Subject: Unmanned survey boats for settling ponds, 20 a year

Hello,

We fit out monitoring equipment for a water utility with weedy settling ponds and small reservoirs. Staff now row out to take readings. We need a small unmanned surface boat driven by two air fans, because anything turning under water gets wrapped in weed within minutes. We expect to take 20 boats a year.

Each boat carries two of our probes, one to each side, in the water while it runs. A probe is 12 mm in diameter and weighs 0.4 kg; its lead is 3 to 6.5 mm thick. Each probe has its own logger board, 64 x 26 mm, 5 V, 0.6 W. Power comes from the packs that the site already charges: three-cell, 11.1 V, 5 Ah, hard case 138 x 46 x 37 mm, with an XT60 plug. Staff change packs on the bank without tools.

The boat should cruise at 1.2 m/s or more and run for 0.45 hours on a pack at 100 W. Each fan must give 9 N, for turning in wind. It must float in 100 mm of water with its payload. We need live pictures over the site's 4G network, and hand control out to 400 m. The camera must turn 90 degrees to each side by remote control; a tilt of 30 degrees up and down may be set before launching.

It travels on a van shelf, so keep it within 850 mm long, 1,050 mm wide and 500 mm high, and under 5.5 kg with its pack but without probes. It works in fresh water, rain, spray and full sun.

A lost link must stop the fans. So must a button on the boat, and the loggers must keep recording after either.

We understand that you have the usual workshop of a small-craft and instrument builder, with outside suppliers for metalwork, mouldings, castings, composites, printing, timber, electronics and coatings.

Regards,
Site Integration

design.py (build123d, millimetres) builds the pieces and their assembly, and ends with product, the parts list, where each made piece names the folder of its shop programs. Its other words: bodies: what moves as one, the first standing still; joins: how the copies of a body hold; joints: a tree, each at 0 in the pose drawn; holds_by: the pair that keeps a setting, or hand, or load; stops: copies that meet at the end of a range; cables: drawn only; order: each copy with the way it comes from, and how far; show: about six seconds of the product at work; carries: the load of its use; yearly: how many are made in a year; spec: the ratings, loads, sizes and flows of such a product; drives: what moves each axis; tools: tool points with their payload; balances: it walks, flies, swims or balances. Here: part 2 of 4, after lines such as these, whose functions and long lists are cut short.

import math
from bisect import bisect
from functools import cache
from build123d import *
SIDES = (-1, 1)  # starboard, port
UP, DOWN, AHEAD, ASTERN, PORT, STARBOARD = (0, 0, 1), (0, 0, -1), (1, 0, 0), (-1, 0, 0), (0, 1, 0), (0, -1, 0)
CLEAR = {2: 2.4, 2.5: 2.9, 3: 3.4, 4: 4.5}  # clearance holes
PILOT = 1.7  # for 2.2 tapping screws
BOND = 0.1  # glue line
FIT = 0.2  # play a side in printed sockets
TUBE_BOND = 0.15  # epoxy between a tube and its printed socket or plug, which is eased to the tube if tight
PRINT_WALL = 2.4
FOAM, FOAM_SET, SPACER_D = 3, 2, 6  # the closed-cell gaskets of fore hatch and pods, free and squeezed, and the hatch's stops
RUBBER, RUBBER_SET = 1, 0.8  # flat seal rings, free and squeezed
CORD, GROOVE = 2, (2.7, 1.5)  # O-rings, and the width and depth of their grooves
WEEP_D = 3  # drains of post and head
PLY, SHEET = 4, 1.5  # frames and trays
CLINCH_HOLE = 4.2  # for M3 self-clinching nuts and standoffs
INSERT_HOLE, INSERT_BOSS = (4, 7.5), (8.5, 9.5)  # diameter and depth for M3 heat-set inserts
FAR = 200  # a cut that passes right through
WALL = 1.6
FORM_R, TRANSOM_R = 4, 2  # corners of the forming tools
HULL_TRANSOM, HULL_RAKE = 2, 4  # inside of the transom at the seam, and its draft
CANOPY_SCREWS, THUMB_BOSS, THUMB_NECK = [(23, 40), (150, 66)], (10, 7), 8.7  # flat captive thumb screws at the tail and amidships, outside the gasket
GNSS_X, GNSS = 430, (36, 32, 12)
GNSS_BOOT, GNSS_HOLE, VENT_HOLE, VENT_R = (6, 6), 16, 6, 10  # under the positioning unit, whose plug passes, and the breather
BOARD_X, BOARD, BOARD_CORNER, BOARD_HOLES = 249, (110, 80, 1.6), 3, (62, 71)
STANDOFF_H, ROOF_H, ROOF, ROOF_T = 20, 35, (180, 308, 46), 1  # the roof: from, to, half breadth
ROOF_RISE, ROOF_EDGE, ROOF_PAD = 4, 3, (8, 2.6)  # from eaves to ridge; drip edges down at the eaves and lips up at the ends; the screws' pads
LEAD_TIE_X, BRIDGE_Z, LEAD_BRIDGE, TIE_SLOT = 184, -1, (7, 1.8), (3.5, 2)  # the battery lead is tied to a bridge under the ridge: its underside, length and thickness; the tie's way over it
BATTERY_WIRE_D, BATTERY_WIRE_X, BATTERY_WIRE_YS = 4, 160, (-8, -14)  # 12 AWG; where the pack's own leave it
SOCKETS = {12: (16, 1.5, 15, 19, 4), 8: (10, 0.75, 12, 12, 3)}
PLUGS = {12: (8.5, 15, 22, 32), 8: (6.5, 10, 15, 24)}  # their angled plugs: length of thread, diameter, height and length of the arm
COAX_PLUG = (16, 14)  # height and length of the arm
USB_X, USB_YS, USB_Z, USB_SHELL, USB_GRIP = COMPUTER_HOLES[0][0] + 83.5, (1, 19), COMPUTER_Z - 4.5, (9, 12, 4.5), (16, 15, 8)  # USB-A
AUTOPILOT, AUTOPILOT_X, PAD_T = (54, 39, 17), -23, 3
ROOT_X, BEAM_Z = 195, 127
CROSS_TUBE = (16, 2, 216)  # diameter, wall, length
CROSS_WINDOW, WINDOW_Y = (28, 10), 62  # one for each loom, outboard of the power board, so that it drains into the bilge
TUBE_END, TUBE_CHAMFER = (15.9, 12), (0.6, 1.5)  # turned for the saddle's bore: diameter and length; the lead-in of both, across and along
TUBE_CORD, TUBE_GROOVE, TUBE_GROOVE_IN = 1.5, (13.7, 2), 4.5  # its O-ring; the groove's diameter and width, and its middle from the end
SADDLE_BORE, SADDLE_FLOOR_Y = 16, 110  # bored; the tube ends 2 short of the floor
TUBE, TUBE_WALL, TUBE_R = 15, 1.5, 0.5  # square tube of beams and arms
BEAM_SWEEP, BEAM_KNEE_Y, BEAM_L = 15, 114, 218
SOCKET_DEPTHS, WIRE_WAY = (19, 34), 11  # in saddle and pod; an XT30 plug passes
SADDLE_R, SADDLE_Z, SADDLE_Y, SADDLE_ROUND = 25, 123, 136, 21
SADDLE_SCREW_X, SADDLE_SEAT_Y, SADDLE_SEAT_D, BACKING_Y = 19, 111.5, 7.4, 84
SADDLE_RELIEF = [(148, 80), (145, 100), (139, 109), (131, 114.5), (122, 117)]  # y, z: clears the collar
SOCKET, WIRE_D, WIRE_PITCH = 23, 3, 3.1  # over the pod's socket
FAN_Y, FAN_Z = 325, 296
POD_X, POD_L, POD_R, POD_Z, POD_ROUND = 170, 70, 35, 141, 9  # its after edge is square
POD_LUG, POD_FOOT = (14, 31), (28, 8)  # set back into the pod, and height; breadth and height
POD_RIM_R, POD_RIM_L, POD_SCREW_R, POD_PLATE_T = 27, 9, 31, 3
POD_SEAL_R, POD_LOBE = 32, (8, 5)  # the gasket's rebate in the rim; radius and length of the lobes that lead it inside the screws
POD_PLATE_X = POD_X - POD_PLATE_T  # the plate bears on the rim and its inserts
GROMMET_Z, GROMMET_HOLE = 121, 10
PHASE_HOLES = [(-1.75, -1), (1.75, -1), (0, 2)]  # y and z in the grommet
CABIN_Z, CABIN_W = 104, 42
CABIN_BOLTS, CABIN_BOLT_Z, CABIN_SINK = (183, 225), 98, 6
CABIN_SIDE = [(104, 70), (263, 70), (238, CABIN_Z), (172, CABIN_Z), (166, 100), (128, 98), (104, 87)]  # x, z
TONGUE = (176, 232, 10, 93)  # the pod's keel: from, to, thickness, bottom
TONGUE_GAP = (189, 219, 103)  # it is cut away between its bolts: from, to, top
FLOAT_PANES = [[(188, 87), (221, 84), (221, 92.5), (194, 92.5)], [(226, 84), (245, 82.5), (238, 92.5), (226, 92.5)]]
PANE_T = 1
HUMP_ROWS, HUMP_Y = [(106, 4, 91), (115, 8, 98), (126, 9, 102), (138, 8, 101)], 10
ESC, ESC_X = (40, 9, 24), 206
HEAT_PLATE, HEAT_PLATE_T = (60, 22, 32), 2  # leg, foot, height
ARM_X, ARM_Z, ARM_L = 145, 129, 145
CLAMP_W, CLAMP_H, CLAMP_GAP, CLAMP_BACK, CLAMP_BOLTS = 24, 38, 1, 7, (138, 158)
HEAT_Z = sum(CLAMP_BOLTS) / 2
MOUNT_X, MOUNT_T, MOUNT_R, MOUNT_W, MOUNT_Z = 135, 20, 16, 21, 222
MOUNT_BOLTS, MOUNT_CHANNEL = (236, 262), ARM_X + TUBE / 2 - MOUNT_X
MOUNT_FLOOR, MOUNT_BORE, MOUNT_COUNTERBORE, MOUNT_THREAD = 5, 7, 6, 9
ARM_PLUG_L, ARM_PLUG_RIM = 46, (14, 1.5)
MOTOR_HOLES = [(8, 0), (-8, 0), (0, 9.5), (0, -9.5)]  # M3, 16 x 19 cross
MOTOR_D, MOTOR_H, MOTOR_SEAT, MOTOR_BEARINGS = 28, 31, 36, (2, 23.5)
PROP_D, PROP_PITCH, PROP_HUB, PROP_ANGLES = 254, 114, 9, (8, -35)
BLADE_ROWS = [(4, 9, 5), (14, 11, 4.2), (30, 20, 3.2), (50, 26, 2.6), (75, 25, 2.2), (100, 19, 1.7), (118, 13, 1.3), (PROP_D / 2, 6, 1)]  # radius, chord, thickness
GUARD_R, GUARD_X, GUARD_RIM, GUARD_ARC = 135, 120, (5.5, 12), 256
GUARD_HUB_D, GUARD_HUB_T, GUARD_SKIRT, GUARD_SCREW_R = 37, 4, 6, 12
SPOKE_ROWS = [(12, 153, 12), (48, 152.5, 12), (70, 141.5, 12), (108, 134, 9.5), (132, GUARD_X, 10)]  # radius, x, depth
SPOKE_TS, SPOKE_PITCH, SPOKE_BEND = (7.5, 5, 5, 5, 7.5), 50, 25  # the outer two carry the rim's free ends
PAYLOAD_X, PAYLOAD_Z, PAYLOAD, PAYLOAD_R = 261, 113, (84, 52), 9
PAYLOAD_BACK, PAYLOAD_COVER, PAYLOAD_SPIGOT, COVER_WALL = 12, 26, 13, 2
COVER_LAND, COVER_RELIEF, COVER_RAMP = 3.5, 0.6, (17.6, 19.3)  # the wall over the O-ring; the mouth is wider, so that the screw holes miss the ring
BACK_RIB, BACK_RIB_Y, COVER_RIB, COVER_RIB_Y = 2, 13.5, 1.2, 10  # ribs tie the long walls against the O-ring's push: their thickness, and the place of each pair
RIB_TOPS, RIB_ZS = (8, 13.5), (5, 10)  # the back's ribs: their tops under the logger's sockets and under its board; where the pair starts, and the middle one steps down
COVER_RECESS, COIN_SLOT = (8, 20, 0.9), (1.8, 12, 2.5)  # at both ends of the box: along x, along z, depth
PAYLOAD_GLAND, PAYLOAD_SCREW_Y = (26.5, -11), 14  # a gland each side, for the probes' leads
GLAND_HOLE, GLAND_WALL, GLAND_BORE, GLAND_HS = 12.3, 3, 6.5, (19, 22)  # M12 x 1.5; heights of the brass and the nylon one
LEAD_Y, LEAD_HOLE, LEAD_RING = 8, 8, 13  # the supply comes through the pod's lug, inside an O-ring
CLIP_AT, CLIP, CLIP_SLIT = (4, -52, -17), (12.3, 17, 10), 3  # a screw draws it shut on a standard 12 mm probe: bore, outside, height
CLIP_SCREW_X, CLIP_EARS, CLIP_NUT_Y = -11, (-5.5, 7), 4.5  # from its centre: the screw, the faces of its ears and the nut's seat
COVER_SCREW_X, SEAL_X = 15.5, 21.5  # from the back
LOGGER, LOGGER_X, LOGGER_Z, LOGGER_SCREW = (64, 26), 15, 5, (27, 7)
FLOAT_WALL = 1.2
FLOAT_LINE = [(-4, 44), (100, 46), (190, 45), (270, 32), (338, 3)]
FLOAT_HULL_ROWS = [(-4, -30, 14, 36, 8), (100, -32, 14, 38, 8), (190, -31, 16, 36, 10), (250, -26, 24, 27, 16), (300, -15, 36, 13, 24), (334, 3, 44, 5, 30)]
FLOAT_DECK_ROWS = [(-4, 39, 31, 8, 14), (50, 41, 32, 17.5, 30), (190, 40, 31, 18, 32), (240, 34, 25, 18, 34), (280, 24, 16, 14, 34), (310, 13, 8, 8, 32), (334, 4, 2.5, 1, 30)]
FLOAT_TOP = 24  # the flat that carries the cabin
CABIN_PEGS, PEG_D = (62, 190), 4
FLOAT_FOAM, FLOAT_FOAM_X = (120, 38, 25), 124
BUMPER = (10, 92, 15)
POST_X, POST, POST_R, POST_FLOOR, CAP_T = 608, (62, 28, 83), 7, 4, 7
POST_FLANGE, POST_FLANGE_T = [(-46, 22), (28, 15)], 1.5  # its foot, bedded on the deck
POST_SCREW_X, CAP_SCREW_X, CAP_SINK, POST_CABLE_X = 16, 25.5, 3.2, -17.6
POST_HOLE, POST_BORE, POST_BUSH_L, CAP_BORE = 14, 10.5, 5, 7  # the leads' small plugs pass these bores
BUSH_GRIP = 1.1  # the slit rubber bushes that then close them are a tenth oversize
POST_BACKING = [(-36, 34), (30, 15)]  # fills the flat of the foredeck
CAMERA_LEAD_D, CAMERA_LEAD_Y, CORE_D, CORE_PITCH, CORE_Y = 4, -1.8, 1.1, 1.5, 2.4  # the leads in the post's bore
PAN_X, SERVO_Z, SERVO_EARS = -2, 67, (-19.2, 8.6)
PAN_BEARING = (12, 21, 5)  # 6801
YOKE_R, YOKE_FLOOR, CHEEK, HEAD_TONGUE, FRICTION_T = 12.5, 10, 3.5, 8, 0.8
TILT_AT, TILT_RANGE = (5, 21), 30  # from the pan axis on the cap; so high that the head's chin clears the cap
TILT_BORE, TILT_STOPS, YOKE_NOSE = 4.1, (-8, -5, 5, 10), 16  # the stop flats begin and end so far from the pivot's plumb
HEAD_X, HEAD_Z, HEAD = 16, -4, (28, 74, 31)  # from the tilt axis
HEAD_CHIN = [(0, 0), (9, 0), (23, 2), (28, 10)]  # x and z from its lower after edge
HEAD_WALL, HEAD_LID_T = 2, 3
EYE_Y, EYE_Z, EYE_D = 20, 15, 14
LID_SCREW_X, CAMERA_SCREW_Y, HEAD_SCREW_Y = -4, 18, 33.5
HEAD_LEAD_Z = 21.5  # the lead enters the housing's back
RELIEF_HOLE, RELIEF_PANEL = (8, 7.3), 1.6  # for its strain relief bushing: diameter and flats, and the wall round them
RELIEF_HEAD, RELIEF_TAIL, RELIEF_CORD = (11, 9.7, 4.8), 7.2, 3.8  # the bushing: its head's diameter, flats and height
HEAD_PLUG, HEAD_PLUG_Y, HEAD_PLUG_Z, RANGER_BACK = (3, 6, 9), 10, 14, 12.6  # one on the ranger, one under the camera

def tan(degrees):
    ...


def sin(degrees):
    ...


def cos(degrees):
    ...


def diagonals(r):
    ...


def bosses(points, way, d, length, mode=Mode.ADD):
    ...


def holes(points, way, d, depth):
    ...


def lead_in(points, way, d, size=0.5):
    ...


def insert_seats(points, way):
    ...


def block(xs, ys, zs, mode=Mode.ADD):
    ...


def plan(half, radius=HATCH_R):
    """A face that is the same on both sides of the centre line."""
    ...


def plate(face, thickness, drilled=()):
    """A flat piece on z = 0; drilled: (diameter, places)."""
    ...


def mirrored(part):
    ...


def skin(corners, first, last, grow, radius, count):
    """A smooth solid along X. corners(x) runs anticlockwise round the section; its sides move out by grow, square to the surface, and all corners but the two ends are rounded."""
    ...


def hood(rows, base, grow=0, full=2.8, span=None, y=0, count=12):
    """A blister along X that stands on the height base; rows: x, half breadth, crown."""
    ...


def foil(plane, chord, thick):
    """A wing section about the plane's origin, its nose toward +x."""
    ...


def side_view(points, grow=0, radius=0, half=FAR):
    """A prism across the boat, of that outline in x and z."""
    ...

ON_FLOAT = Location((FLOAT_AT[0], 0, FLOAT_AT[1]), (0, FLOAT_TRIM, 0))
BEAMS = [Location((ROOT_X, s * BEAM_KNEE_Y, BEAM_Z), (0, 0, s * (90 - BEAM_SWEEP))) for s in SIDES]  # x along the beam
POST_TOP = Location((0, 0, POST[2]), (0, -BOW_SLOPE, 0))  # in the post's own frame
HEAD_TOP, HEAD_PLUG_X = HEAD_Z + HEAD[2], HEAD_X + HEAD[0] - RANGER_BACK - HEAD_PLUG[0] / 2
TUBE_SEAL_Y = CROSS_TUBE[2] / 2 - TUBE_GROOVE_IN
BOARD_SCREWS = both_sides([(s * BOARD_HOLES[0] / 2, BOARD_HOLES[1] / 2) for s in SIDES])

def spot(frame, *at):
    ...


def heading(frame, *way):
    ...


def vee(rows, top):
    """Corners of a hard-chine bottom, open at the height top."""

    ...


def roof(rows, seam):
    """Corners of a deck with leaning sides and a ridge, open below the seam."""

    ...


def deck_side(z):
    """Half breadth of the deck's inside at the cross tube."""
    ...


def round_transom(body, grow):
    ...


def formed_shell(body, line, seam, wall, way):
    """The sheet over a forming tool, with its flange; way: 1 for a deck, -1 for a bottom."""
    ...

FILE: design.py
def make_board_roof():
    """Covers the board and all its plugs, and sheds to both sides; z = 0 on its pillars."""
    (aft, fore, half), (length, bar) = ROOF, LEAD_BRIDGE
    gable = lambda lift: [(-half, lift), (0, lift + ROOF_RISE), (half, lift)]
    pads = [(BOARD_X + x, y, 0) for x, y in BOARD_SCREWS]
    with BuildPart() as cover:
        for start, end, top in ((aft, fore, ROOF_T), (aft, aft + ROOF_T, ROOF_EDGE), (fore - ROOF_T, fore, ROOF_EDGE)):
            with BuildSketch(Plane.YZ.offset(start)):
                Polygon(*gable(0), *gable(top)[::-1], align=None)
            extrude(amount=end - start)
        for s in SIDES:
            block((aft, fore), (s * half, s * (half - ROOF_T)), (-ROOF_EDGE, ROOF_T / 2))
        bosses(pads, UP, *ROOF_PAD)
        holes(pads, UP, CLEAR[3], ROOF_PAD[1])
        block((LEAD_TIE_X - length / 2, LEAD_TIE_X + length / 2), (-BATTERY_WIRE_D, BATTERY_WIRE_D), (BRIDGE_Z, ROOF_RISE + ROOF_T / 2))
        block((LEAD_TIE_X - TIE_SLOT[0] / 2, LEAD_TIE_X + TIE_SLOT[0] / 2), (-BATTERY_WIRE_D, BATTERY_WIRE_D), (BRIDGE_Z + bar, BRIDGE_Z + bar + TIE_SLOT[1]), Mode.SUBTRACT)
    return cover.part


def make_damping_pad():
    return plate(RectangleRounded(*AUTOPILOT[:2], 3), PAD_T)


# ---- Cross tube, saddles and beams
def make_cross_tube():
    """Each end is turned, and grooved for the O-ring that seals in the saddle's bore."""
    (d, wall, length), (across_by, along_by) = CROSS_TUBE, TUBE_CHAMFER
    end, bore, spigot, floor = length / 2, d / 2 - wall, TUBE_END[0] / 2, TUBE_GROOVE[0] / 2
    near, far = (TUBE_SEAL_Y + s * TUBE_GROOVE[1] / 2 for s in SIDES)
    half = [(end - TUBE_END[1], d / 2), (end - TUBE_END[1], spigot), (near, spigot), (near, floor), (far, floor), (far, spigot), (end - along_by, spigot), (end, spigot - across_by), (end, bore)]
    with BuildPart() as tube:
        with BuildSketch():
            Polygon(*half, *[(-x, r) for x, r in half[::-1]], align=None)
        revolve(axis=Axis.X)
        with BuildSketch():
            with Locations(*[(s * WINDOW_Y, 0) for s in SIDES]):
                SlotOverall(*CROSS_WINDOW)  # the looms leave here
        extrude(amount=-d, mode=Mode.SUBTRACT)
    return tube.part


def square_tube(length):
    with BuildPart() as tube:
        with BuildSketch(Plane.YZ):
            RectangleRounded(TUBE, TUBE, TUBE_R)
            Rectangle(TUBE - 2 * TUBE_WALL, TUBE - 2 * TUBE_WALL, mode=Mode.SUBTRACT)
        extrude(amount=length)
    return tube.part


def make_beam():
    return square_tube(BEAM_L)


def make_arm():
    with BuildPart() as arm:
        add(square_tube(ARM_L))
        holes([(z - ARM_Z, 0, -TUBE) for z in CLAMP_BOLTS + MOUNT_BOLTS], UP, CLEAR[4], 2 * TUBE)
    return arm.part


def make_arm_plug():
    """Bonded into the arm's top, so that the mount's bolts clamp through solid."""
    half, (rim, rim_t) = TUBE / 2 - TUBE_WALL - TUBE_BOND, ARM_PLUG_RIM
    with BuildPart() as plug:
        block((ARM_L - ARM_PLUG_L, ARM_L), (-half, half), (-half, half))
        chamfer(plug.edges().group_by(Axis.X)[0] + plug.edges().filter_by(Axis.X), 0.8)
        block((ARM_L, ARM_L + rim_t), (-rim / 2, rim / 2), (-rim / 2, rim / 2))
        holes([(z - ARM_Z, 0, -TUBE) for z in MOUNT_BOLTS], UP, CLEAR[4] + FIT, 2 * TUBE)
    return plug.part


def beam_sleeve(frame, start, end):
    with BuildPart() as sleeve:
        with BuildSketch(Plane(frame * Location(Plane.YZ.offset(start)))):
            RectangleRounded(SOCKET, SOCKET, 4)
        extrude(amount=end - start)
    return sleeve.part


def beam_socket(frame, floor, mouth):
    """Cuts the socket for one end of a beam, with its lead-in; its floor stands over the tube's edge and keeps the wires off it."""
    side, way = TUBE / 2 + TUBE_BOND, math.copysign(1, mouth - floor)
    with Locations(frame):
        block((floor, mouth + 10 * way), (-side, side), (-side, side), Mode.SUBTRACT)
        block((floor - 3 * way, mouth), (-WIRE_WAY / 2, WIRE_WAY / 2), (-WIRE_WAY / 2, WIRE_WAY / 2), Mode.SUBTRACT)
    ends = [Plane(frame * Location(Plane.YZ.offset(mouth + way * d))) for d in (-1.5, 4.5)]
    add(Solid.make_loft([Wire.make_rect(2 * side + w, 2 * side + w, p) for w, p in zip((0, 3), ends)]), mode=Mode.SUBTRACT)


@cache
def make_port_saddle():
    """Slides over the O-ring on the cross tube; two studs draw it against the deck."""
    frame = Location((-ROOT_X, 0, 0)) * BEAMS[1]
    skin_at = lambda z: (deck_side(z) + WALL * math.hypot(1, deck_side(z) - deck_side(z + 1)), z)
    (_, low), (_, crest), high = SADDLE_RELIEF[0], SADDLE_RELIEF[-1], SADDLE_Z + SADDLE_R + 10
    with BuildPart() as saddle:
        bosses([(0, BACKING_Y, SADDLE_Z)], PORT, 2 * SADDLE_R, SADDLE_Y - BACKING_Y)
        fillet(saddle.edges().sort_by(Axis.Y)[-1], SADDLE_ROUND)
        with BuildSketch(Plane.YZ):  # lies on the deck's side and clears the collar
            Polygon((0, high), (0, low), *SADDLE_RELIEF, skin_at(crest), skin_at(high), align=None)
        extrude(amount=FAR, both=True, mode=Mode.SUBTRACT)
        holes([(0, BACKING_Y, BEAM_Z)], PORT, SADDLE_BORE, SADDLE_FLOOR_Y - BACKING_Y)
        face = Plane((0, *skin_at(BEAM_Z)), x_dir=AHEAD, z_dir=(0, 1, skin_at(BEAM_Z)[0] - skin_at(BEAM_Z + 1)[0]))
        for k in (-1, 2):  # a cone leads the O-ring in all round
            with BuildSketch(Pos(0, k * TUBE_CHAMFER[1], 0) * face.location):
                Circle(SADDLE_BORE / 2 + (1 - k) * TUBE_CHAMFER[0])
        loft(mode=Mode.SUBTRACT)
        holes([(0, BACKING_Y, BEAM_Z)], PORT, WIRE_WAY + 1, BEAM_KNEE_Y - 1.5 - BACKING_Y)
        beam_socket(frame, 0, SOCKET_DEPTHS[0])
        seats = [(s * SADDLE_SCREW_X, SADDLE_SEAT_Y, BEAM_Z) for s in SIDES]
        holes(seats, STARBOARD, CLEAR[4], 30)
        with BuildSketch(Plane.XZ.offset(-SADDLE_SEAT_Y)):  # slots that keep the studs' heads from turning
            with Locations(*[(s * (SADDLE_SCREW_X + SADDLE_R / 2), BEAM_Z) for s in SIDES]):
                Rectangle(SADDLE_R + SADDLE_SEAT_D + 1, SADDLE_SEAT_D)
        extrude(amount=-SADDLE_Y, mode=Mode.SUBTRACT)
    return saddle.part


def make_starboard_saddle():
    return mirrored(make_port_saddle())


def make_saddle_backing():
    """Bonded inside the deck; takes the saddle's studs and the cross tube."""
    low, high = BEAM_Z - 20, BEAM_Z + 10.3
    with BuildPart() as backing:
        with BuildSketch(Plane.YZ):
            Polygon((BACKING_Y, high), (BACKING_Y, low + 8), (deck_side(low) - 3, low), (deck_side(low) - BOND, low), (deck_side(high) - BOND, high), align=None)
        extrude(amount=SADDLE_R, both=True)
        holes([(0, BACKING_Y, BEAM_Z)], PORT, CROSS_TUBE[0] + 2 * TUBE_BOND, 20)
        lead_in([(0, BACKING_Y, BEAM_Z)], PORT, CROSS_TUBE[0] + 2 * TUBE_BOND)
        holes([(s * SADDLE_SCREW_X, BACKING_Y, BEAM_Z) for s in SIDES], PORT, CLEAR[4], 20)
    return backing.part


# ---- Pods
POD_SCREWS = [(y, POD_Z + z) for y, z in diagonals(POD_SCREW_R)]


def round_pod_screws(radius, berth):
    """A disc that keeps that far from each of the pod's screws."""
    with BuildSketch() as disc:
        Circle(radius)
        with Locations(*diagonals(POD_SCREW_R)):
            Circle(berth, mode=Mode.SUBTRACT)
        fillet(disc.vertices(), 1)
    return disc.sketch


@cache
def make_port_pod():
    frame, nose = Location((0, -FAN_Y, 0)) * BEAMS[1], POD_X + POD_L
    mouth, lug = BEAM_L - SOCKET_DEPTHS[1], PAYLOAD_SCREW_Y + 6
    with BuildPart() as pod:
        bosses([(POD_X, 0, POD_Z)], AHEAD, 2 * POD_R, POD_L)
        fillet(pod.edges().sort_by(Axis.X)[-1], POD_ROUND)
        with BuildSketch(Plane.YZ.offset(nose - POD_LUG[0])):  # the lug that takes the beam and carries the payload box
            with Locations((0, BEAM_Z + SOCKET / 2)):
                RectangleRounded(2 * lug, POD_LUG[1], 4, align=(Align.CENTER, Align.MAX))
        extrude(amount=PAYLOAD_X - nose + POD_LUG[0])
        block((TONGUE[0] - 2, TONGUE[1] + 2), (-POD_FOOT[0] / 2, POD_FOOT[0] / 2), (CABIN_Z, CABIN_Z + POD_FOOT[1]))
        block(TONGUE[:2], (-TONGUE[2] / 2, TONGUE[2] / 2), (TONGUE[3], CABIN_Z))
        block(TONGUE_GAP[:2], (-TONGUE[2], TONGUE[2]), (TONGUE[3], TONGUE_GAP[2]), Mode.SUBTRACT)
        chamfer(pod.edges().group_by(Axis.Z)[0], 0.8)
        with BuildSketch(Plane.XY.offset(POD_Z)):
            r, start = POD_R - PRINT_WALL, POD_X + POD_LOBE[1]
            Polygon((start, 0), (nose - PRINT_WALL, 0), (nose - PRINT_WALL, r - 7), (nose - POD_ROUND, r), (POD_X + POD_RIM_L + 4, r), (POD_X + POD_RIM_L, POD_RIM_R), (start, POD_RIM_R), align=None)
        revolve(axis=Axis((0, 0, POD_Z), AHEAD), mode=Mode.SUBTRACT)
        rim = Plane((POD_X, 0, POD_Z), x_dir=PORT, z_dir=AHEAD)
        extrude(rim * round_pod_screws(POD_RIM_R, POD_LOBE[0]), POD_LOBE[1], mode=Mode.SUBTRACT)  # the opening
        extrude(rim * round_pod_screws(POD_SEAL_R, INSERT_BOSS[0] / 2), FOAM_SET, mode=Mode.SUBTRACT)  # the rebate sets the gasket's squeeze
        add(beam_sleeve(frame, mouth, BEAM_L - 8))  # it stands into the room, so that the socket keeps its wall
        beam_socket(frame, BEAM_L, mouth)
        block((nose - 10, PAYLOAD_X - 4), (-1, lug - 2.5), (BEAM_Z - 7, BEAM_Z + 7), Mode.SUBTRACT)  # the wires turn here
        holes([(POD_X, y, z) for y, z in POD_SCREWS], AHEAD, *INSERT_HOLE)
        holes([(PAYLOAD_X, s * PAYLOAD_SCREW_Y, PAYLOAD_Z) for s in SIDES], ASTERN, *INSERT_HOLE)
        holes([(x, -10, CABIN_BOLT_Z) for x in CABIN_BOLTS], PORT, CLEAR[3], 20)
        holes([(PAYLOAD_X, LEAD_Y, BEAM_Z)], ASTERN, LEAD_HOLE, 5)  # for the payload lead
        with BuildSketch(Plane.YZ.offset(PAYLOAD_X)):  # and the groove of its O-ring
            with Locations((LEAD_Y, BEAM_Z)):
                Circle((LEAD_RING + GROOVE[0]) / 2)
                Circle((LEAD_RING - GROOVE[0]) / 2, mode=Mode.SUBTRACT)
        extrude(amount=-GROOVE[1], mode=Mode.SUBTRACT)
    return pod.part


def make_starboard_pod():
    return mirrored(make_port_pod())


def make_pod_plate():
    return plate(Circle(POD_R), POD_PLATE_T, [(CLEAR[3], diagonals(POD_SCREW_R)), (CLEAR[4], [(0, z - POD_Z) for z in CLAMP_BOLTS]), (GROMMET_HOLE, [(0, GROMMET_Z - POD_Z)])])


def make_pod_gasket():
    with BuildSketch() as band:
        add(round_pod_screws(POD_SEAL_R - FIT, INSERT_BOSS[0] / 2 + FIT))
        add(round_pod_screws(POD_RIM_R, POD_LOBE[0]), mode=Mode.SUBTRACT)
    return plate(band.sketch, FOAM)


def make_heat_plate():
    """An angle whose foot lies on the pod plate; its leg carries the speed controller."""
    leg, foot, height = HEAT_PLATE
    t, y = HEAT_PLATE_T, -ESC[1] - 2 * HEAT_PLATE_T
    with BuildPart() as angle:
        with BuildSketch() as section:
            Polygon((0, y), (leg, y), (leg, y + t), (t, y + t), (t, y + foot), (0, y + foot), align=None)
            fillet(section.vertices().sort_by_distance((t, y + t))[0], t)
            fillet(section.vertices().sort_by_distance((0, y))[0], 2 * t)
        extrude(amount=height / 2, both=True)
        fillet(angle.edges().filter_by(Axis.Y).group_by(Axis.X)[-1] + angle.edges().filter_by(Axis.X).group_by(Axis.Y)[-1], t)
        holes([(0, 0, z - HEAT_Z) for z in CLAMP_BOLTS], AHEAD, CLEAR[4], t)
    return angle.part


# ---- Arms, motors and guards
def clamp_half(back):
    """Half of the root clamp, lying on its back; the arm runs along x."""
    with BuildPart() as half:
        with BuildSketch():
            RectangleRounded(CLAMP_H, CLAMP_W, 3)
        extrude(amount=back + (TUBE - CLAMP_GAP) / 2)
        block((-CLAMP_H, CLAMP_H), (-TUBE / 2 - BOND, TUBE / 2 + BOND), (back, back + TUBE), Mode.SUBTRACT)
        holes([(z - HEAT_Z, 0, 0) for z in CLAMP_BOLTS], UP, CLEAR[4], back)
    return half.part


def make_root_block():
    return clamp_half(POD_PLATE_X - ARM_X - TUBE / 2)


def make_root_cap():
    return clamp_half(CLAMP_BACK)


def mount_outline():
    with BuildSketch() as outline:
        Circle(MOUNT_R)
        Rectangle(MOUNT_W, FAN_Z - MOUNT_Z, align=(Align.CENTER, Align.MAX))
        fillet(outline.vertices().filter_by(lambda v: -MOUNT_R < v.Y < -1), 8)
    return outline.sketch


def mount_channel():
    with BuildSketch() as channel:
        with Locations((0, ARM_Z + ARM_L + 4 - FAN_Z)):
            RectangleRounded(TUBE + 2 * BOND, ARM_Z + ARM_L + 14 - MOUNT_Z, 3.5, align=(Align.CENTER, Align.MAX))
    return channel.sketch


def make_motor_mount():
    """Origin: the motor's axis on the face that it is screwed to; z runs forward, y up."""
    with BuildPart() as mount:
        extrude(mount_outline(), MOUNT_T)
        extrude(mount_channel(), MOUNT_CHANNEL, mode=Mode.SUBTRACT)
        holes([(0, z - FAN_Z, 0) for z in MOUNT_BOLTS], UP, CLEAR[4], MOUNT_T)
        holes([(0, 0, 0)], UP, MOUNT_BORE, MOUNT_T)
        holes([(x, y, 0) for x, y in MOTOR_HOLES], UP, CLEAR[3], MOUNT_T)
        holes([(x, y, MOUNT_FLOOR) for x, y in MOTOR_HOLES], UP, MOUNT_COUNTERBORE, MOUNT_T)
        guard = [(x, y, MOUNT_T) for x, y in diagonals(GUARD_SCREW_R)]
        holes(guard, DOWN, 2.5, MOUNT_T)
        holes(guard, DOWN, 3, MOUNT_THREAD)  # M3
    return mount.part


def make_guard():
    """Origin: the motor's axis on the mount's front face; z runs forward, y up."""
    front = MOUNT_X + MOUNT_T
    aft, fore = ([(r, x - front + s * depth / 2) for r, x, depth in SPOKE_ROWS] for s in SIDES)
    with BuildSketch() as blade:
        Polygon(*aft, *fore[::-1], align=None)
        fillet(blade.vertices().filter_by(lambda v: aft[0][0] + 1 < v.X < aft[-1][0] - 1), SPOKE_BEND)
    with BuildPart() as guard:
        with BuildSketch(Plane.XZ):
            with Locations((GUARD_R - GUARD_RIM[0] / 2, GUARD_X - front)):
                RectangleRounded(*GUARD_RIM, 1.5)
        revolve(axis=Axis.Z, revolution_arc=GUARD_ARC / 2)
    half_rim = guard.part.rotate(Axis.Z, 90)
    with BuildPart() as guard:
        add([half_rim, half_rim.mirror(Plane.YZ)])
        for k, thick in enumerate(SPOKE_TS, -(len(SPOKE_TS) // 2)):
            with BuildSketch(Plane.YZ.rotated((0, 0, k * SPOKE_PITCH))):
                add(blade.sketch)
            extrude(amount=thick / 2, both=True)
        bosses([(0, 0, GUARD_HUB_T)], DOWN, GUARD_HUB_D, GUARD_HUB_T + GUARD_SKIRT)
        holes([(0, 0, 0)], DOWN, 2 * MOUNT_R + 2 * FIT, 2 * GUARD_SKIRT)  # pilots on the mount's head
        block((-MOUNT_W / 2 - 2, MOUNT_W / 2 + 2), (-30, 0), (-2 * GUARD_SKIRT, 0), Mode.SUBTRACT)
        holes([(x, y, 0) for x, y in diagonals(GUARD_SCREW_R)], UP, CLEAR[3], GUARD_HUB_T)
        holes([(0, 0, 0)], UP, 8, GUARD_HUB_T)
    return guard.part


# ---- Floats
def float_hull_body(grow=0):
    with BuildPart() as body:
        add(skin(vee(FLOAT_HULL_ROWS, 16), FLOAT_HULL_ROWS[0][0], FLOAT_HULL_ROWS[-1][0], grow, FORM_R, 14))
        add(side_view([(0, 20), (60 * tan(HULL_RAKE), -40), (2 * FAR, -40), (2 * FAR, 20)], grow), mode=Mode.INTERSECT)
        round_transom(body, grow)
    return body.part


def float_deck_body(grow=0):
    top, tip = FLOAT_TOP - FLOAT_WALL, FLOAT_DECK_ROWS[-1][0]
    with BuildPart() as body:
        add(skin(roof(FLOAT_DECK_ROWS, 0), FLOAT_DECK_ROWS[0][0], tip, grow, 3 * FORM_R, 16))
        add(side_view([(-1, -12), (tip + 2, -12), (tip - 14, top), (6, top)], grow, FORM_R), mode=Mode.INTERSECT)
        round_transom(body, grow)
    return body.part


def make_float_hull():
    return formed_shell(float_hull_body, FLOAT_LINE, 0, FLOAT_WALL, -1)


def make_float_deck():
    with BuildPart() as deck:
        add(formed_shell(float_deck_body, FLOAT_LINE, 0, FLOAT_WALL, 1))
        holes([(x, 0, FLOAT_TOP + 1) for x in CABIN_PEGS], DOWN, PEG_D + 2 * FIT, 4)
    return deck.part


def make_float_foam():
    return plate(RectangleRounded(*FLOAT_FOAM[:2], 5), FLOAT_FOAM[2])


def make_float_bumper():
    length, width, height = BUMPER
    with BuildPart() as bumper:
        block((-length - 0.4, -0.4), (-width / 2, width / 2), (-height / 2, height / 2))
        fillet(bumper.edges().filter_by(Axis.X) + bumper.faces().sort_by(Axis.X)[0].edges(), 3.5)
        block((FLOAT_LINE[0][0] - FIT, 0), (-width, width), (-FLOAT_WALL - FIT, FLOAT_WALL + FIT), Mode.SUBTRACT)
    return bumper.part


def make_float_cabin():
    deck = Plane(ON_FLOAT * Location((0, 0, FLOAT_TOP + BOND)))
    outline, half = CABIN_SIDE, CABIN_W / 2
    with BuildPart() as room:
        add(side_view(outline, -2, half=half - PRINT_WALL))
        split(bisect_by=deck.offset(2), keep=Keep.TOP)
        block((TONGUE[0] - 3, TONGUE[1] + 3), (-8, 8), (TONGUE[3] - 3, CABIN_Z), Mode.SUBTRACT)
        holes([(x, -half, CABIN_BOLT_Z) for x in CABIN_BOLTS], PORT, 11, CABIN_W)
    with BuildPart() as cabin:
        add(side_view(outline, radius=6, half=half))
        fillet([e for f in cabin.faces().filter_by(Axis.Y) for e in f.edges()], 3)
        add([hood(HUMP_ROWS, 80, full=2.2, y=s * HUMP_Y, count=5) for s in SIDES])
        split(bisect_by=deck, keep=Keep.TOP)
        add(room.part, mode=Mode.SUBTRACT)
        with BuildSketch(deck):
            with Locations((sum(CABIN_PEGS) / 2, 0)):
                RectangleRounded(CABIN_PEGS[1] - CABIN_PEGS[0] - 14, CABIN_W - 18, 5)
        extrude(amount=3, mode=Mode.SUBTRACT)
        bosses([deck.from_local_coords((x, 0, 1)) for x in CABIN_PEGS], -deck.z_dir, PEG_D, 3)
        block((TONGUE[0] - FIT, TONGUE[1] + FIT), (-TONGUE[2] / 2 - FIT, TONGUE[2] / 2 + FIT), (TONGUE[3] - 0.5, CABIN_Z), Mode.SUBTRACT)
        holes([(x, -half, CABIN_BOLT_Z) for x in CABIN_BOLTS], PORT, CLEAR[3], CABIN_W)
        holes([(x, -half, CABIN_BOLT_Z) for x in CABIN_BOLTS], PORT, 6.6, CABIN_SINK)
        with BuildSketch(Plane.XZ.offset(-half)):  # traps for the nuts
            with Locations(*[(x, CABIN_BOLT_Z) for x in CABIN_BOLTS]):
                RegularPolygon(5.5 / 2 + FIT, 6, major_radius=False)
        extrude(amount=CABIN_SINK, mode=Mode.SUBTRACT)
        with Locations(*[(0, s * half, 0) for s in SIDES]):
            add([side_view(pane, FIT, 1, PANE_T) for pane in FLOAT_PANES], mode=Mode.SUBTRACT)
    return cabin.part


def float_pane(corners):
    with BuildSketch() as pane:
        Polygon(*corners, align=None)
        fillet(pane.vertices(), 1)
    return plate(pane.sketch, PANE_T)


def make_long_pane():
    return float_pane(FLOAT_PANES[0])


def make_short_pane():
    return float_pane(FLOAT_PANES[1])

# ---- Payload boxes; origin in the middle of the back
def payload_outline(inset):
    return RectangleRounded(PAYLOAD[0] - 2 * inset, PAYLOAD[1] - 2 * inset, PAYLOAD_R - inset, mode=Mode.PRIVATE)


def payload_prism(inset, start, end):
    return extrude(Plane.YZ.offset(start) * payload_outline(inset), end - start, mode=Mode.PRIVATE)


def payload_taper(*rows):
    """A solid through outlines; rows: x, inset."""
    return Solid.make_loft([(Plane.YZ.offset(x) * payload_outline(inset)).wire() for x, inset in rows], ruled=True)


def leave_ribs(ys, thickness, xs, zs=(-FAR, FAR)):
    """Takes upright ribs out of a box's room, so that they stay standing when it is cut."""
    for y in ys:
        block(xs, (y - thickness / 2, y + thickness / 2), zs, Mode.SUBTRACT)


SEAL_INSET = COVER_LAND + GROOVE[1]  # the floor of the O-ring's groove
CLIP_SCREW = (CLIP_AT[0] + CLIP_SCREW_X, CLIP_AT[2] + CLIP[2] / 2)  # x, z


@cache
def make_port_payload_back():
    spigot, end, half = COVER_LAND + FIT, PAYLOAD_BACK + PAYLOAD_SPIGOT, PAYLOAD[0] / 2
    logger = [(LOGGER_X, s * LOGGER_SCREW[0], LOGGER_Z + LOGGER_SCREW[1]) for s in SIDES]
    outer, neck, step = payload_prism(0, 0, PAYLOAD_BACK), payload_prism(spigot, PAYLOAD_BACK, end), payload_prism(spigot - COVER_RELIEF, PAYLOAD_BACK, COVER_RAMP[0] - FIT)
    room = [payload_prism(spigot + 2.8, GLAND_WALL, end), payload_prism(GLAND_WALL, GLAND_WALL, PAYLOAD_BACK - 4)]
    groove = payload_prism(0, SEAL_X - GROOVE[0] / 2, SEAL_X + GROOVE[0] / 2) - payload_prism(SEAL_INSET, 0, end)
    (x, y, z), (screw_x, screw_z) = CLIP_AT, CLIP_SCREW
    with BuildPart() as back:
        add([outer, neck, step])
        chamfer(back.edges().group_by(Axis.X)[-1], 0.6)
        fillet(back.edges().group_by(Axis.X)[0], 1.5)
        add(groove, mode=Mode.SUBTRACT)
        with BuildPart(mode=Mode.SUBTRACT):
            add(room)
            leave_ribs([0], BACK_RIB, (0, RIB_TOPS[0]))
            leave_ribs([0], BACK_RIB, (0, RIB_TOPS[1]), (-FAR, RIB_ZS[1]))
            leave_ribs([-BACK_RIB_Y, BACK_RIB_Y], BACK_RIB, (0, RIB_TOPS[1]), (RIB_ZS[0], FAR))
        for s in SIDES:
            block((GLAND_WALL, COVER_SCREW_X + 3), (s * (half - 9.5), s * (half - spigot)), (-2.5, 3))
            holes([(COVER_SCREW_X, s * half, 0)], (0, -s, 0), PILOT, 8.2)
            block((PAYLOAD_BACK - COIN_SLOT[0], PAYLOAD_BACK), (s * half, s * (half - COIN_SLOT[2])), (-COIN_SLOT[1] / 2, COIN_SLOT[1] / 2), Mode.SUBTRACT)
        bosses([*logger, (LOGGER_X, 0, LOGGER_Z - LOGGER_SCREW[1])], ASTERN, 6, LOGGER_X - 2)
        holes(logger, ASTERN, PILOT, 7)
        holes([(0, s * PAYLOAD_GLAND[0], PAYLOAD_GLAND[1]) for s in SIDES], AHEAD, GLAND_HOLE, GLAND_WALL)
        holes([(0, s * PAYLOAD_SCREW_Y, 0) for s in SIDES], AHEAD, CLEAR[3], GLAND_WALL)
        holes([(0, LEAD_Y, BEAM_Z - PAYLOAD_Z)], AHEAD, LEAD_HOLE, GLAND_WALL)
        with BuildSketch(Plane.XY.offset(z)):  # the probe's clamp, which holds it clear of the float
            with Locations((x + 1, y)):
                Rectangle(8, 1 - half - y, align=(Align.CENTER, Align.MIN))
            with Locations((x, y)):
                Circle(CLIP[1] / 2)
        extrude(amount=CLIP[2])
        with BuildSketch(Plane.XZ.offset(-y - CLIP_EARS[1])):  # its ears
            with Locations((screw_x, screw_z)):
                Circle(CLIP[2] / 2)
                Rectangle(-CLIP_SCREW_X, CLIP[2], align=(Align.MIN, Align.CENTER))
        extrude(amount=CLIP_EARS[1] - CLIP_EARS[0])
        holes([CLIP_AT], UP, CLIP[0], CLIP[2])
        lead_in([(x, y, z + CLIP[2])], DOWN, CLIP[0])
        block((screw_x - CLIP[2], x), (y - CLIP_SLIT / 2, y + CLIP_SLIT / 2), (z, z + CLIP[2]), Mode.SUBTRACT)
        holes([(screw_x, y + CLIP_EARS[0], screw_z)], PORT, CLEAR[3], CLIP_EARS[1] - CLIP_EARS[0])
        with BuildSketch(Plane.XZ.offset(-y - CLIP_EARS[1])):  # a trap for the nut
            with Locations((screw_x, screw_z)):
                RegularPolygon(5.5 / 2 + FIT, 6, major_radius=False)
        extrude(amount=CLIP_EARS[1] - CLIP_NUT_Y, mode=Mode.SUBTRACT)
    return back.part


def make_starboard_payload_back():
    return mirrored(make_port_payload_back())


def make_payload_cover():
    end, land, mouth, half = PAYLOAD_BACK + PAYLOAD_COVER, PAYLOAD_BACK + PAYLOAD_SPIGOT + 1, COVER_LAND - COVER_RELIEF, PAYLOAD[0] / 2
    outer, room = payload_prism(0, PAYLOAD_BACK, end), payload_prism(COVER_WALL, land, end - COVER_WALL)
    room = room.fillet(2, room.edges().group_by(Axis.X)[-1])
    bore = payload_taper((PAYLOAD_BACK, mouth - 0.5), (PAYLOAD_BACK + 0.8, mouth), (COVER_RAMP[0], mouth), (COVER_RAMP[1], COVER_LAND), (land, COVER_LAND))
    with BuildPart() as cover:
        add(outer)
        fillet(cover.edges().group_by(Axis.X)[-1], 4)
        with BuildPart(mode=Mode.SUBTRACT):
            add([bore, room])
            leave_ribs([-COVER_RIB_Y, COVER_RIB_Y], COVER_RIB, (land, end))
        with BuildSketch(*[Plane.XZ.offset(y) for y in (-half, half - COVER_RECESS[2])]):
            with Locations((PAYLOAD_BACK, 0)):
                RectangleRounded(2 * COVER_RECESS[0], COVER_RECESS[1], 3)
        extrude(amount=COVER_RECESS[2], mode=Mode.SUBTRACT)
        holes([(COVER_SCREW_X, -PAYLOAD[0], 0)], PORT, 2.5, 2 * PAYLOAD[0])
    return cover.part


# ---- Camera post
def make_post_backing():
    ends = [(s * POST_SCREW_X, 0) for s in SIDES]
    return plate(plan(POST_BACKING, 5), SHEET, [(CLINCH_HOLE, ends), (POST_HOLE, [(0, 0)])])


def make_post():
    length, width, height = POST
    tops = [spot(POST_TOP, s * CAP_SCREW_X, 0, 0) for s in SIDES]
    with BuildPart() as post:
        with BuildSketch():
            RectangleRounded(length, width, POST_R)
        extrude(amount=height + length / 2)
        extrude(plan(POST_FLANGE, POST_R), POST_FLANGE_T)
        with BuildSketch(Plane.XY.offset(POST_FLOOR)):
            RectangleRounded(length - 2 * PRINT_WALL, width - 2 * PRINT_WALL, POST_R - PRINT_WALL)
        extrude(amount=2 * height, mode=Mode.SUBTRACT)
        split(bisect_by=Plane(POST_TOP), keep=Keep.BOTTOM)
        with Locations(POST_TOP):  # ties the after insert's boss to the wall, which leans away from it
            block((-length / 2, -CAP_SCREW_X), (-INSERT_BOSS[0] / 2, INSERT_BOSS[0] / 2), (-INSERT_BOSS[1], 0))
        insert_seats(tops, heading(POST_TOP, *DOWN))
        holes([(s * POST_SCREW_X, 0, 0) for s in SIDES], UP, CLEAR[3], POST_FLOOR)
        bosses([(0, 0, 0)], DOWN, POST_HOLE - 2 * FIT, POST_BUSH_L)  # pilots the post and lines the hole for the leads
        chamfer(post.edges().sort_by(Axis.Z)[0], 0.5)
        holes([(0, 0, POST_FLOOR)], DOWN, POST_BORE, POST_FLOOR + POST_BUSH_L)
        holes([(length / 2 - POST_R - WEEP_D, width / 2, POST_FLOOR + 1.2)], STARBOARD, WEEP_D, PRINT_WALL + 1)
    return post.part


def make_post_cap():
    """Holds the pan bearing above and the servo below; it lies on z = 0."""
    length, width, height = POST
    ears = [(PAN_X - x, 0, SERVO_Z + 2.5 - height) for x in SERVO_EARS]
    screws = [(s * CAP_SCREW_X, 0, 0) for s in SIDES]
    with BuildPart() as cap:
        with BuildSketch():
            RectangleRounded(length, width, POST_R)
        extrude(amount=CAP_T)
        fillet(cap.edges().group_by(Axis.Z)[-1], 1)
        for s in SIDES:
            inner = width / 2 - PRINT_WALL - FIT
            block((-20, 20), (s * inner, s * (inner - 1.6)), (-3, 0))
        for x, _, z in ears:
            block((x - 2.2, x + 2.2), (-6, 6), (z, 0))
        holes(ears, UP, PILOT - 0.1, 7)
        holes([(PAN_X, 0, CAP_T)], DOWN, PAN_BEARING[1] + BOND, PAN_BEARING[2])
        lead_in([(PAN_X, 0, CAP_T)], DOWN, PAN_BEARING[1] + BOND)
        holes([(PAN_X, 0, CAP_T)], DOWN, PAN_BEARING[1] - 3, CAP_T - 1.2)
        holes([(PAN_X, 0, 0)], UP, PAN_BEARING[0] + 0.8, CAP_T)
        holes(screws, UP, CLEAR[3], CAP_T)
        holes([(x, y, CAP_T) for x, y, _ in screws], DOWN, 6.2, CAP_SINK)
        holes([(POST_CABLE_X, 0, 0)], UP, CAP_BORE, CAP_T)
        lead_in([(POST_CABLE_X, 0, CAP_T)], DOWN, CAP_BORE, 0.3)
    return cap.part


HORN_TOP = SERVO_Z + 15 - POST[2] - CAP_T


def make_yoke():
    """Origin: on the pan axis, on top of the bearing."""
    inner, (x, z) = HEAD_TONGUE / 2 + FRICTION_T, TILT_AT
    with BuildPart() as yoke:
        bosses([(0, 0, 0)], DOWN, PAN_BEARING[0] - BOND, 1.6 - HORN_TOP)
        chamfer(yoke.edges().sort_by(Axis.Z)[0], 0.5)
        bosses([(0, 0, 0)], UP, PAN_BEARING[0] + 2.4, 1)
        bosses([(0, 0, 0.8)], UP, 2 * YOKE_R, YOKE_FLOOR - 0.8)
        block((0, YOKE_NOSE), (-inner, inner), (0.8, YOKE_FLOOR))  # the down stop
        with BuildSketch(*[Plane.XZ.offset(y) for y in (inner, -inner - CHEEK)]):
            Polygon((-9, YOKE_FLOOR), (9, YOKE_FLOOR), (x + 6, z - 3), (x - 5, z + 4.5), align=None)
            with Locations((x, z)):
                Circle(7)
        extrude(amount=CHEEK)
        holes([(x, -YOKE_R, z)], PORT, TILT_BORE, 2 * YOKE_R)
        block((-2.1, 2.1), (-8, 8), (HORN_TOP - 4, HORN_TOP), Mode.SUBTRACT)  # takes the servo's horn
        holes([(0, 0, HORN_TOP)], DOWN, 7.6, 4)
        holes([(0, 0, YOKE_FLOOR)], DOWN, CLEAR[2], 20)
        holes([(0, 0, HORN_TOP + 4)], UP, 4.4, YOKE_FLOOR - HORN_TOP - 4)
    return yoke.part


def make_head_housing():
    """Origin: on the tilt axis."""
    depth, width, _ = HEAD
    front, drop = HEAD_X + depth, TILT_AT[1] - YOKE_FLOOR
    outline = [*[(HEAD_X + x, HEAD_Z + z) for x, z in HEAD_CHIN], (front, HEAD_TOP + 9), (HEAD_X, HEAD_TOP + 9)]
    stops = [(u * cos(a) + drop * sin(a), u * sin(a) - drop * cos(a)) for u in TILT_STOPS for a in [math.copysign(TILT_RANGE, u)]]  # two flats that meet the yoke's floor
    tops = [(HEAD_X + depth / 2 + LID_SCREW_X, s * HEAD_SCREW_Y, HEAD_TOP) for s in SIDES]
    with BuildPart() as housing:
        add(side_view(outline, radius=3, half=width / 2))
        fillet([e for f in housing.faces().filter_by(Axis.Y) for e in f.edges()], 2)
        add(side_view(outline, -HEAD_WALL, half=width / 2 - HEAD_WALL), mode=Mode.SUBTRACT)
        split(bisect_by=Plane.XY.offset(HEAD_TOP), keep=Keep.BOTTOM)
        with BuildSketch(Plane.XZ):
            Polygon(*stops, (HEAD_X + 1.5, HEAD_Z + 2), (HEAD_X + 1.5, 13), (-3, 5), align=None)
            Circle(6.5)
        extrude(amount=HEAD_TONGUE / 2, both=True)
        holes([(0, -HEAD_TONGUE, 0)], PORT, TILT_BORE, 2 * HEAD_TONGUE)
        holes([(front, s * EYE_Y, EYE_Z) for s in SIDES], ASTERN, EYE_D + 2 * BOND, 2.5)
        bosses(tops, DOWN, 5.6, 9)
        holes(tops, DOWN, PILOT, 7.5)
        with BuildSketch(Plane.YZ.offset(HEAD_X)):  # the lead's plugs pass here; the flats keep its bushing from turning
            with Locations((0, HEAD_LEAD_Z)):
                Circle(RELIEF_HOLE[0] / 2)
                Rectangle(2 * RELIEF_HOLE[0], RELIEF_HOLE[1], mode=Mode.INTERSECT)
        extrude(amount=HEAD_WALL, mode=Mode.SUBTRACT)
        holes([(HEAD_X + RELIEF_PANEL, 0, HEAD_LEAD_Z)], AHEAD, RELIEF_HOLE[0] + 2, HEAD_WALL - RELIEF_PANEL)  # its barbs catch here
        holes([(HEAD_X + 5, EYE_Y, HEAD_Z)], UP, WEEP_D, HEAD_WALL + 1)
    return housing.part


def make_head_lid():
    ends = [(LID_SCREW_X, s * HEAD_SCREW_Y) for s in SIDES]
    return plate(RectangleRounded(*HEAD[:2], 2), HEAD_LID_T, [(2.5, ends), (CLEAR[3], [(LID_SCREW_X, s * CAMERA_SCREW_Y) for s in SIDES]), (8, [(LID_SCREW_X, HEAD_PLUG_Y)])])


# ---- Bought parts
def cap_screw(d, length):  # ISO 4762
    head = {2: 3.8, 2.5: 4.5, 3: 5.5, 4: 7}[d]
    with BuildPart() as screw:
        bosses([(0, 0, 0)], UP, head, d)
        bosses([(0, 0, 0)], DOWN, d, length)
        chamfer(screw.edges().sort_by(Axis.Z)[0], 0.12 * d)
        with BuildSketch(Plane.XY.offset(d)):
            RegularPolygon(0.39 * d, 6, major_radius=False)
        extrude(amount=-0.55 * d, mode=Mode.SUBTRACT)
    return screw.part


def turned(points):
    with BuildPart() as part:
        with BuildSketch(Plane.XZ):
            Polygon(*points, align=None)
        revolve(axis=Axis.Z)
    return part.part


def socket_screw(d, length, head, top):
    with BuildPart() as screw:
        add(turned([(0, -length), (0.38 * d, -length), (d / 2, 0.12 * d - length), *head, (0, top)]))
        with BuildSketch(Plane.XY.offset(top)):
            RegularPolygon(d / 3, 6, major_radius=False)
        extrude(amount=-0.35 * d, mode=Mode.SUBTRACT)
    return screw.part


def button_screw(length, d=3):  # ISO 7380
    return socket_screw(d, length, [(d * r, d * z) for r, z in [(0.5, 0), (0.95, 0), (0.95, 0.08), (0.77, 0.37), (0.42, 0.55)]], 0.55 * d)


def countersunk_screw(length):  # ISO 10642 M3
    return socket_screw(3, length, [(1.5, -1.86), (3.36, 0)], 0)


def hex_bolt(d, length, flats, height):  # ISO 4017
    with BuildPart() as bolt:
        with BuildSketch():
            RegularPolygon(flats / 2, 6, major_radius=False)
        extrude(amount=height)
        bosses([(0, 0, 0)], DOWN, d, length)
        chamfer(bolt.edges().sort_by(Axis.Z)[0], 0.12 * d)
    return bolt.part


def make_thumb_screw():
    """Captive: its retainer rides on the waisted shank."""
    tip = -THUMB_NECK - 5
    with BuildPart() as screw:
        add(turned([(0, tip), (1.1, tip), (1.5, tip + 0.4), (1.5, -THUMB_NECK), (1.1, -THUMB_NECK), (1.1, 0), (6, 0), (6, 2.5), (0, 2.5)]))
        with PolarLocations(6.2, 18):
            Cylinder(0.6, 6, mode=Mode.SUBTRACT)
        block((-6, 6), (-0.8, 0.8), (1.5, 2.5), Mode.SUBTRACT)  # a coin turns it too
    return screw.part


def tapping_screw(length, d=2.2):  # pan head
    top = 0.83 * d
    with BuildPart() as screw:
        add(turned([(0, -length), (0.2, -length), (d / 2, 0.8 * d - length), (d / 2, 0), (0.95 * d, 0), (0.95 * d, 0.48 * d), (0.64 * d, top), (0, top)]))
        with Locations((0, 0, top)), PolarLocations(0, 2, angular_range=180):
            Box(d, 0.5, 1.6, mode=Mode.SUBTRACT)
    return screw.part


def ring(bore, outside, height):
    return plate(Circle(outside / 2), height, [(bore, [(0, 0)])])


def hex_nut(d, flats, height, collar=0):
    with BuildPart() as nut:
        with BuildSketch():
            RegularPolygon(flats / 2, 6, major_radius=False)
        extrude(amount=height)
        if collar:
            bosses([(0, 0, height)], UP, 0.94 * flats, collar)
        holes([(0, 0, 0)], UP, d, height + collar)
    return nut.part


def insert(d, length):
    return turned([(d / 2, 0), (d / 2, -length), (d / 2 + 0.5, -length), (d / 2 + 0.5, 0)])


def brick(size, radius=1):
    """A plain unit that stands on z = 0."""
    with BuildPart() as unit:
        with BuildSketch():
            RectangleRounded(*size[:2], radius)
        extrude(amount=size[2])
        chamfer(unit.edges().group_by(Axis.Z)[-1], min(radius, size[2]) / 4)
    return unit.part


def power_plug(size, pins=(), pin_d=0):
    """A socket with its plug in it; two cut corners key it."""
    long = Axis.X if size[0] > size[1] else Axis.Y
    with BuildPart() as plug:
        with BuildSketch() as outline:
            Rectangle(*size[:2])
            chamfer(outline.vertices().group_by(long)[-1], 0.25 * min(size[:2]))
        extrude(amount=size[2])
        with BuildSketch(Plane.XY.offset(size[2] / 2)):  # where the halves meet
            add(outline.sketch)
            add(offset(outline.sketch, -0.4, mode=Mode.PRIVATE), mode=Mode.SUBTRACT)
        extrude(amount=0.4, mode=Mode.SUBTRACT)
        if pins:
            bosses([(x, y, 0) for x, y in pins], DOWN, pin_d, 2.6)
    return plug.part


def make_post_bush():
    """Slit, so that it is laid round the leads after their plugs have passed."""
    ways = [(CAMERA_LEAD_D, [(0, CAMERA_LEAD_Y)]), (CORE_D, [(j * CORE_PITCH, CORE_Y) for j in (-1, 0, 1)])]
    return plate(Circle(BUSH_GRIP * POST_BORE / 2), POST_FLOOR + POST_BUSH_L, ways)


def make_head_bush():
    """Two hinged halves close on the lead and snap into the wall; its head stands on z = 0."""
    (d, flats), (head_d, head_flats, head_t), neck = RELIEF_HOLE, RELIEF_HEAD, RELIEF_PANEL + 0.1
    with BuildPart() as bush:
        add(turned([(0, 0), (d / 2 - 0.1, 0), (d / 2 - 0.1, -neck), (d / 2 + 0.5, -neck), (d / 2 - 0.9, -RELIEF_TAIL), (0, -RELIEF_TAIL)]))
        Box(2 * d, flats - 0.2, 2 * RELIEF_TAIL, mode=Mode.INTERSECT)
        with BuildSketch():
            Circle(head_d / 2)
            Rectangle(head_d, head_flats, mode=Mode.INTERSECT)
        extrude(amount=head_t)
        fillet(bush.faces().sort_by(Axis.Z)[-1].edges(), 0.8)
        holes([(0, 0, head_t)], DOWN, RELIEF_CORD, head_t + RELIEF_TAIL)
        block((-d, d), (-0.15, 0.15), (-RELIEF_TAIL, 0), Mode.SUBTRACT)
        block((-head_d, 0), (-0.15, 0.15), (0, head_t), Mode.SUBTRACT)
    return bush.part


def make_grommet():
    with BuildPart() as grommet:
        add(turned([(0, 1.8), (0, -4.8), (6.5, -4.8), (6.5, -3), (5, -3), (5, 0), (6.5, 0), (6.5, 1.8)]))
        holes([(y, z, 2) for y, z in PHASE_HOLES], DOWN, WIRE_D, 7)
    return grommet.part


def make_drain_bung():
    with BuildPart() as bung:
        add(turned([(0, -5), (3.2, -5), (4.6, -WALL - 0.8), (4.2, -WALL), (4.2, 0), (6.5, 0), (6.5, 2), (0, 2)]))
        with BuildSketch(Plane.XZ):  # the pull tab
            with Locations((0, 1)):
                RectangleRounded(12, 15, 4, align=(Align.CENTER, Align.MIN))
            with Locations((0, 10.5)):
                Circle(2.5, mode=Mode.SUBTRACT)
        extrude(amount=1.5, both=True)
    return bung.part


def panel_socket(d):
    thread_d, _, length, flats, high = SOCKETS[d]
    with BuildPart() as socket:
        add(hex_nut(d, flats, high))
        bosses([(0, 0, 0)], DOWN, thread_d, length)
        holes([(0, 0, high)], DOWN, d, PLUGS[d][0])
    return socket.part


def angled_plug(d):
    """Origin: its socket's seat; the lead leaves along x."""
    (reach, body, height, arm), seat = PLUGS[d], SOCKETS[d][4]
    with BuildPart() as plug:
        add(turned([(0, seat - reach), (d / 2, seat - reach), (d / 2, seat + 0.5), (body / 2, seat + 0.5), (body / 2, seat + 7), (body / 2 - 1, seat + 7), (body / 2 - 1, height + 0.4 * body), (0, height + 0.4 * body)]))
        bosses([(0, 0, height)], AHEAD, 0.7 * body, arm)
    return plug.part


def make_coax_plug():
    """Origin: its socket's seat; the lead leaves along x."""
    height, arm = COAX_PLUG
    with BuildPart() as plug:
        with Locations((0, 0, 4.5)):
            add(hex_nut(6.35, 8, 11 - 4.5 - RUBBER_SET - SHEET))
        bosses([(0, 0, 11 - RUBBER_SET - SHEET)], UP, 7.5, height - 5)
        bosses([(0, 0, height)], AHEAD, 4.6, arm)
    return plug.part


def make_usb_plug():
    with BuildPart() as plug:
        block((0, USB_GRIP[0]), *[(-v / 2, v / 2) for v in USB_GRIP[1:]])
        fillet(plug.edges().filter_by(Axis.X), 2)
        block((-USB_SHELL[0], 0), *[(-v / 2, v / 2) for v in USB_SHELL[1:]])
    return plug.part


def make_brass_gland():
    bore, top = GLAND_BORE / 2, GLAND_HS[0]
    with BuildPart() as gland:
        add(turned([(bore, -6), (6, -6), (6, top - 4), (4.5, top), (bore, top)]))
        with Locations((0, 0, 0), (0, 0, 8)):
            add(hex_nut(12, 14, 4.6))
    return gland.part


def make_gland_plug():
    return turned([(0, -10), (GLAND_BORE / 2 - 0.5, -10), (GLAND_BORE / 2, -9), (GLAND_BORE / 2, 0), (4.2, 0), (4.2, 1.2), (0, 1.2)])


def make_gland():
    with BuildPart() as gland:
        add(turned([(GLAND_BORE / 2, -8), (6, -8), (6, 5.5), (8.4, 5.5), (8.4, 17), (6, GLAND_HS[1]), (GLAND_BORE / 2, GLAND_HS[1])]))
        with BuildSketch():
            RegularPolygon(7.5, 6, major_radius=False)
            Circle(4, mode=Mode.SUBTRACT)
        extrude(amount=3.5)
    return gland.part


def make_motor_base():
    with BuildPart() as base:
        with BuildSketch():
            Circle(MOTOR_D / 2)
            with PolarLocations(MOTOR_D / 2, 4, 45):
                Circle(3.5, mode=Mode.SUBTRACT)
        extrude(amount=5)
        bosses([(0, 0, 0)], UP, 11, MOTOR_BEARINGS[1] + 4)
        holes([(0, 0, 0)], UP, 7.6, MOTOR_H)
        holes([(0, 0, 0)], UP, 9, MOTOR_BEARINGS[0] + 4)
        holes([(0, 0, MOTOR_BEARINGS[1])], UP, 9, 4)
        holes([(x, y, 0) for x, y in MOTOR_HOLES], UP, 3, 5)
    return base.part


def make_motor_stator():
    with BuildPart() as stator:
        bosses([(0, 0, 9)], UP, 22, 16)
        bosses([(0, 0, 6.5)], UP, 20, 21)  # the coils stand out at both ends
        holes([(0, 0, 0)], UP, 11, MOTOR_H)
        with PolarLocations(9.5, 12):
            Box(6, 0.9, 2 * MOTOR_H, mode=Mode.SUBTRACT)
    return stator.part


def make_motor_bell():
    r, top = MOTOR_D / 2, MOTOR_H
    with BuildPart() as bell:
        add(turned([(0, 0.6), (2.7, 0.6), (2.7, 2), (2, 2), (2, top - 3.5), (2.7, top - 3.5), (2.7, top - 2), (r - 1, top - 2), (r - 1, 6), (r, 6), (r, top - 1.5), (r - 2, top), (6, top), (6, MOTOR_SEAT), (3, MOTOR_SEAT), (3, MOTOR_SEAT + 17), (0, MOTOR_SEAT + 17)]))
        with Locations((0, 0, 17)), PolarLocations(r - 1.7, 14):
            Box(2, 4, 16)  # magnets
        with Locations((0, 0, top)), PolarLocations(9, 6):
            Cylinder(2.3, 4.2, mode=Mode.SUBTRACT)
    return bell.part


def make_spinner():
    with BuildPart() as spinner:
        add(turned([(3, 0), (6, 0), (6, 6), (4.8, 12), (1.5, 18), (0, 18), (0, 10), (3, 10)]))
        holes([(0, -6, 13)], PORT, 2, 12)  # for the tommy bar
    return spinner.part


def propeller(hand):
    sections = []
    for r, chord, thick in BLADE_ROWS:
        angle = hand * min(math.degrees(math.atan(PROP_PITCH / (2 * math.pi * r))), 34)
        sections.append(foil(Plane((0, r, PROP_HUB / 2), x_dir=(hand * cos(angle), 0, -abs(sin(angle))), z_dir=STARBOARD), chord, thick))
    with BuildPart() as prop:
        bosses([(0, 0, 0)], UP, 14, PROP_HUB)
        with PolarLocations(0, 2):
            add(Solid.make_loft(sections))
        holes([(0, 0, 0)], UP, 6.05, PROP_HUB)
    return prop.part


def cable_tie(deep, wide, load, reach):
    """Round a bar of that depth and width, and a load of that breadth that stands out by reach on its side."""
    with BuildPart() as tie:
        with BuildSketch():
            Polygon((0, -wide / 2), (deep, -wide / 2), (deep, wide / 2), ((deep + load) / 2, wide / 2 + reach), ((deep - load) / 2, wide / 2 + reach), (0, wide / 2), align=None)
            bundle = offset(amount=0, mode=Mode.PRIVATE)
            offset(amount=1)
            add(bundle, mode=Mode.SUBTRACT)
        extrude(amount=1.25, both=True)
        block((-3.6, -0.5), (-2.5, 2.5), (-2.3, 2.3))
    return tie.part


def o_ring(outline, cord=CORD):
    path = outline.wire()
    return sweep(Plane(path @ 0, z_dir=path % 0) * Circle(cord / 2), path)


def make_window_edging():
    d, wall, _ = CROSS_TUBE
    with BuildPart() as edging:
        with BuildSketch():
            SlotOverall(*CROSS_WINDOW)
            SlotOverall(CROSS_WINDOW[0] - 2, CROSS_WINDOW[1] - 2, mode=Mode.SUBTRACT)
        extrude(amount=-d)
        bosses([(-FAR, 0, 0)], AHEAD, d + 1.4, 2 * FAR, Mode.INTERSECT)
        holes([(-FAR, 0, 0)], AHEAD, d - 2 * wall - 1.4, 2 * FAR)
    return edging.part


def make_positioning_unit():
    with BuildPart() as puck:
        add(brick(GNSS, 9))
        bosses([(0, 0, 0)], DOWN, *GNSS_BOOT)  # its lead leaves by this boot
    return puck.part


def make_logger():
    board = plate(RectangleRounded(*LOGGER, 3), 1.6, [(2.5, [(s * LOGGER_SCREW[0], LOGGER_SCREW[1]) for s in SIDES])])
    with BuildPart() as logger:
        add(board)
        block((-20, 5), (-3, 12), (1.6, 4.8))  # radio module
        block((-24, 24), (-12, -5), (1.6, 10))  # probe terminals
        block((10, 20), (0, 10), (1.6, 3))
        block((-11, 11), (6, 12), (-6, 0))  # supply sockets
    return logger.part
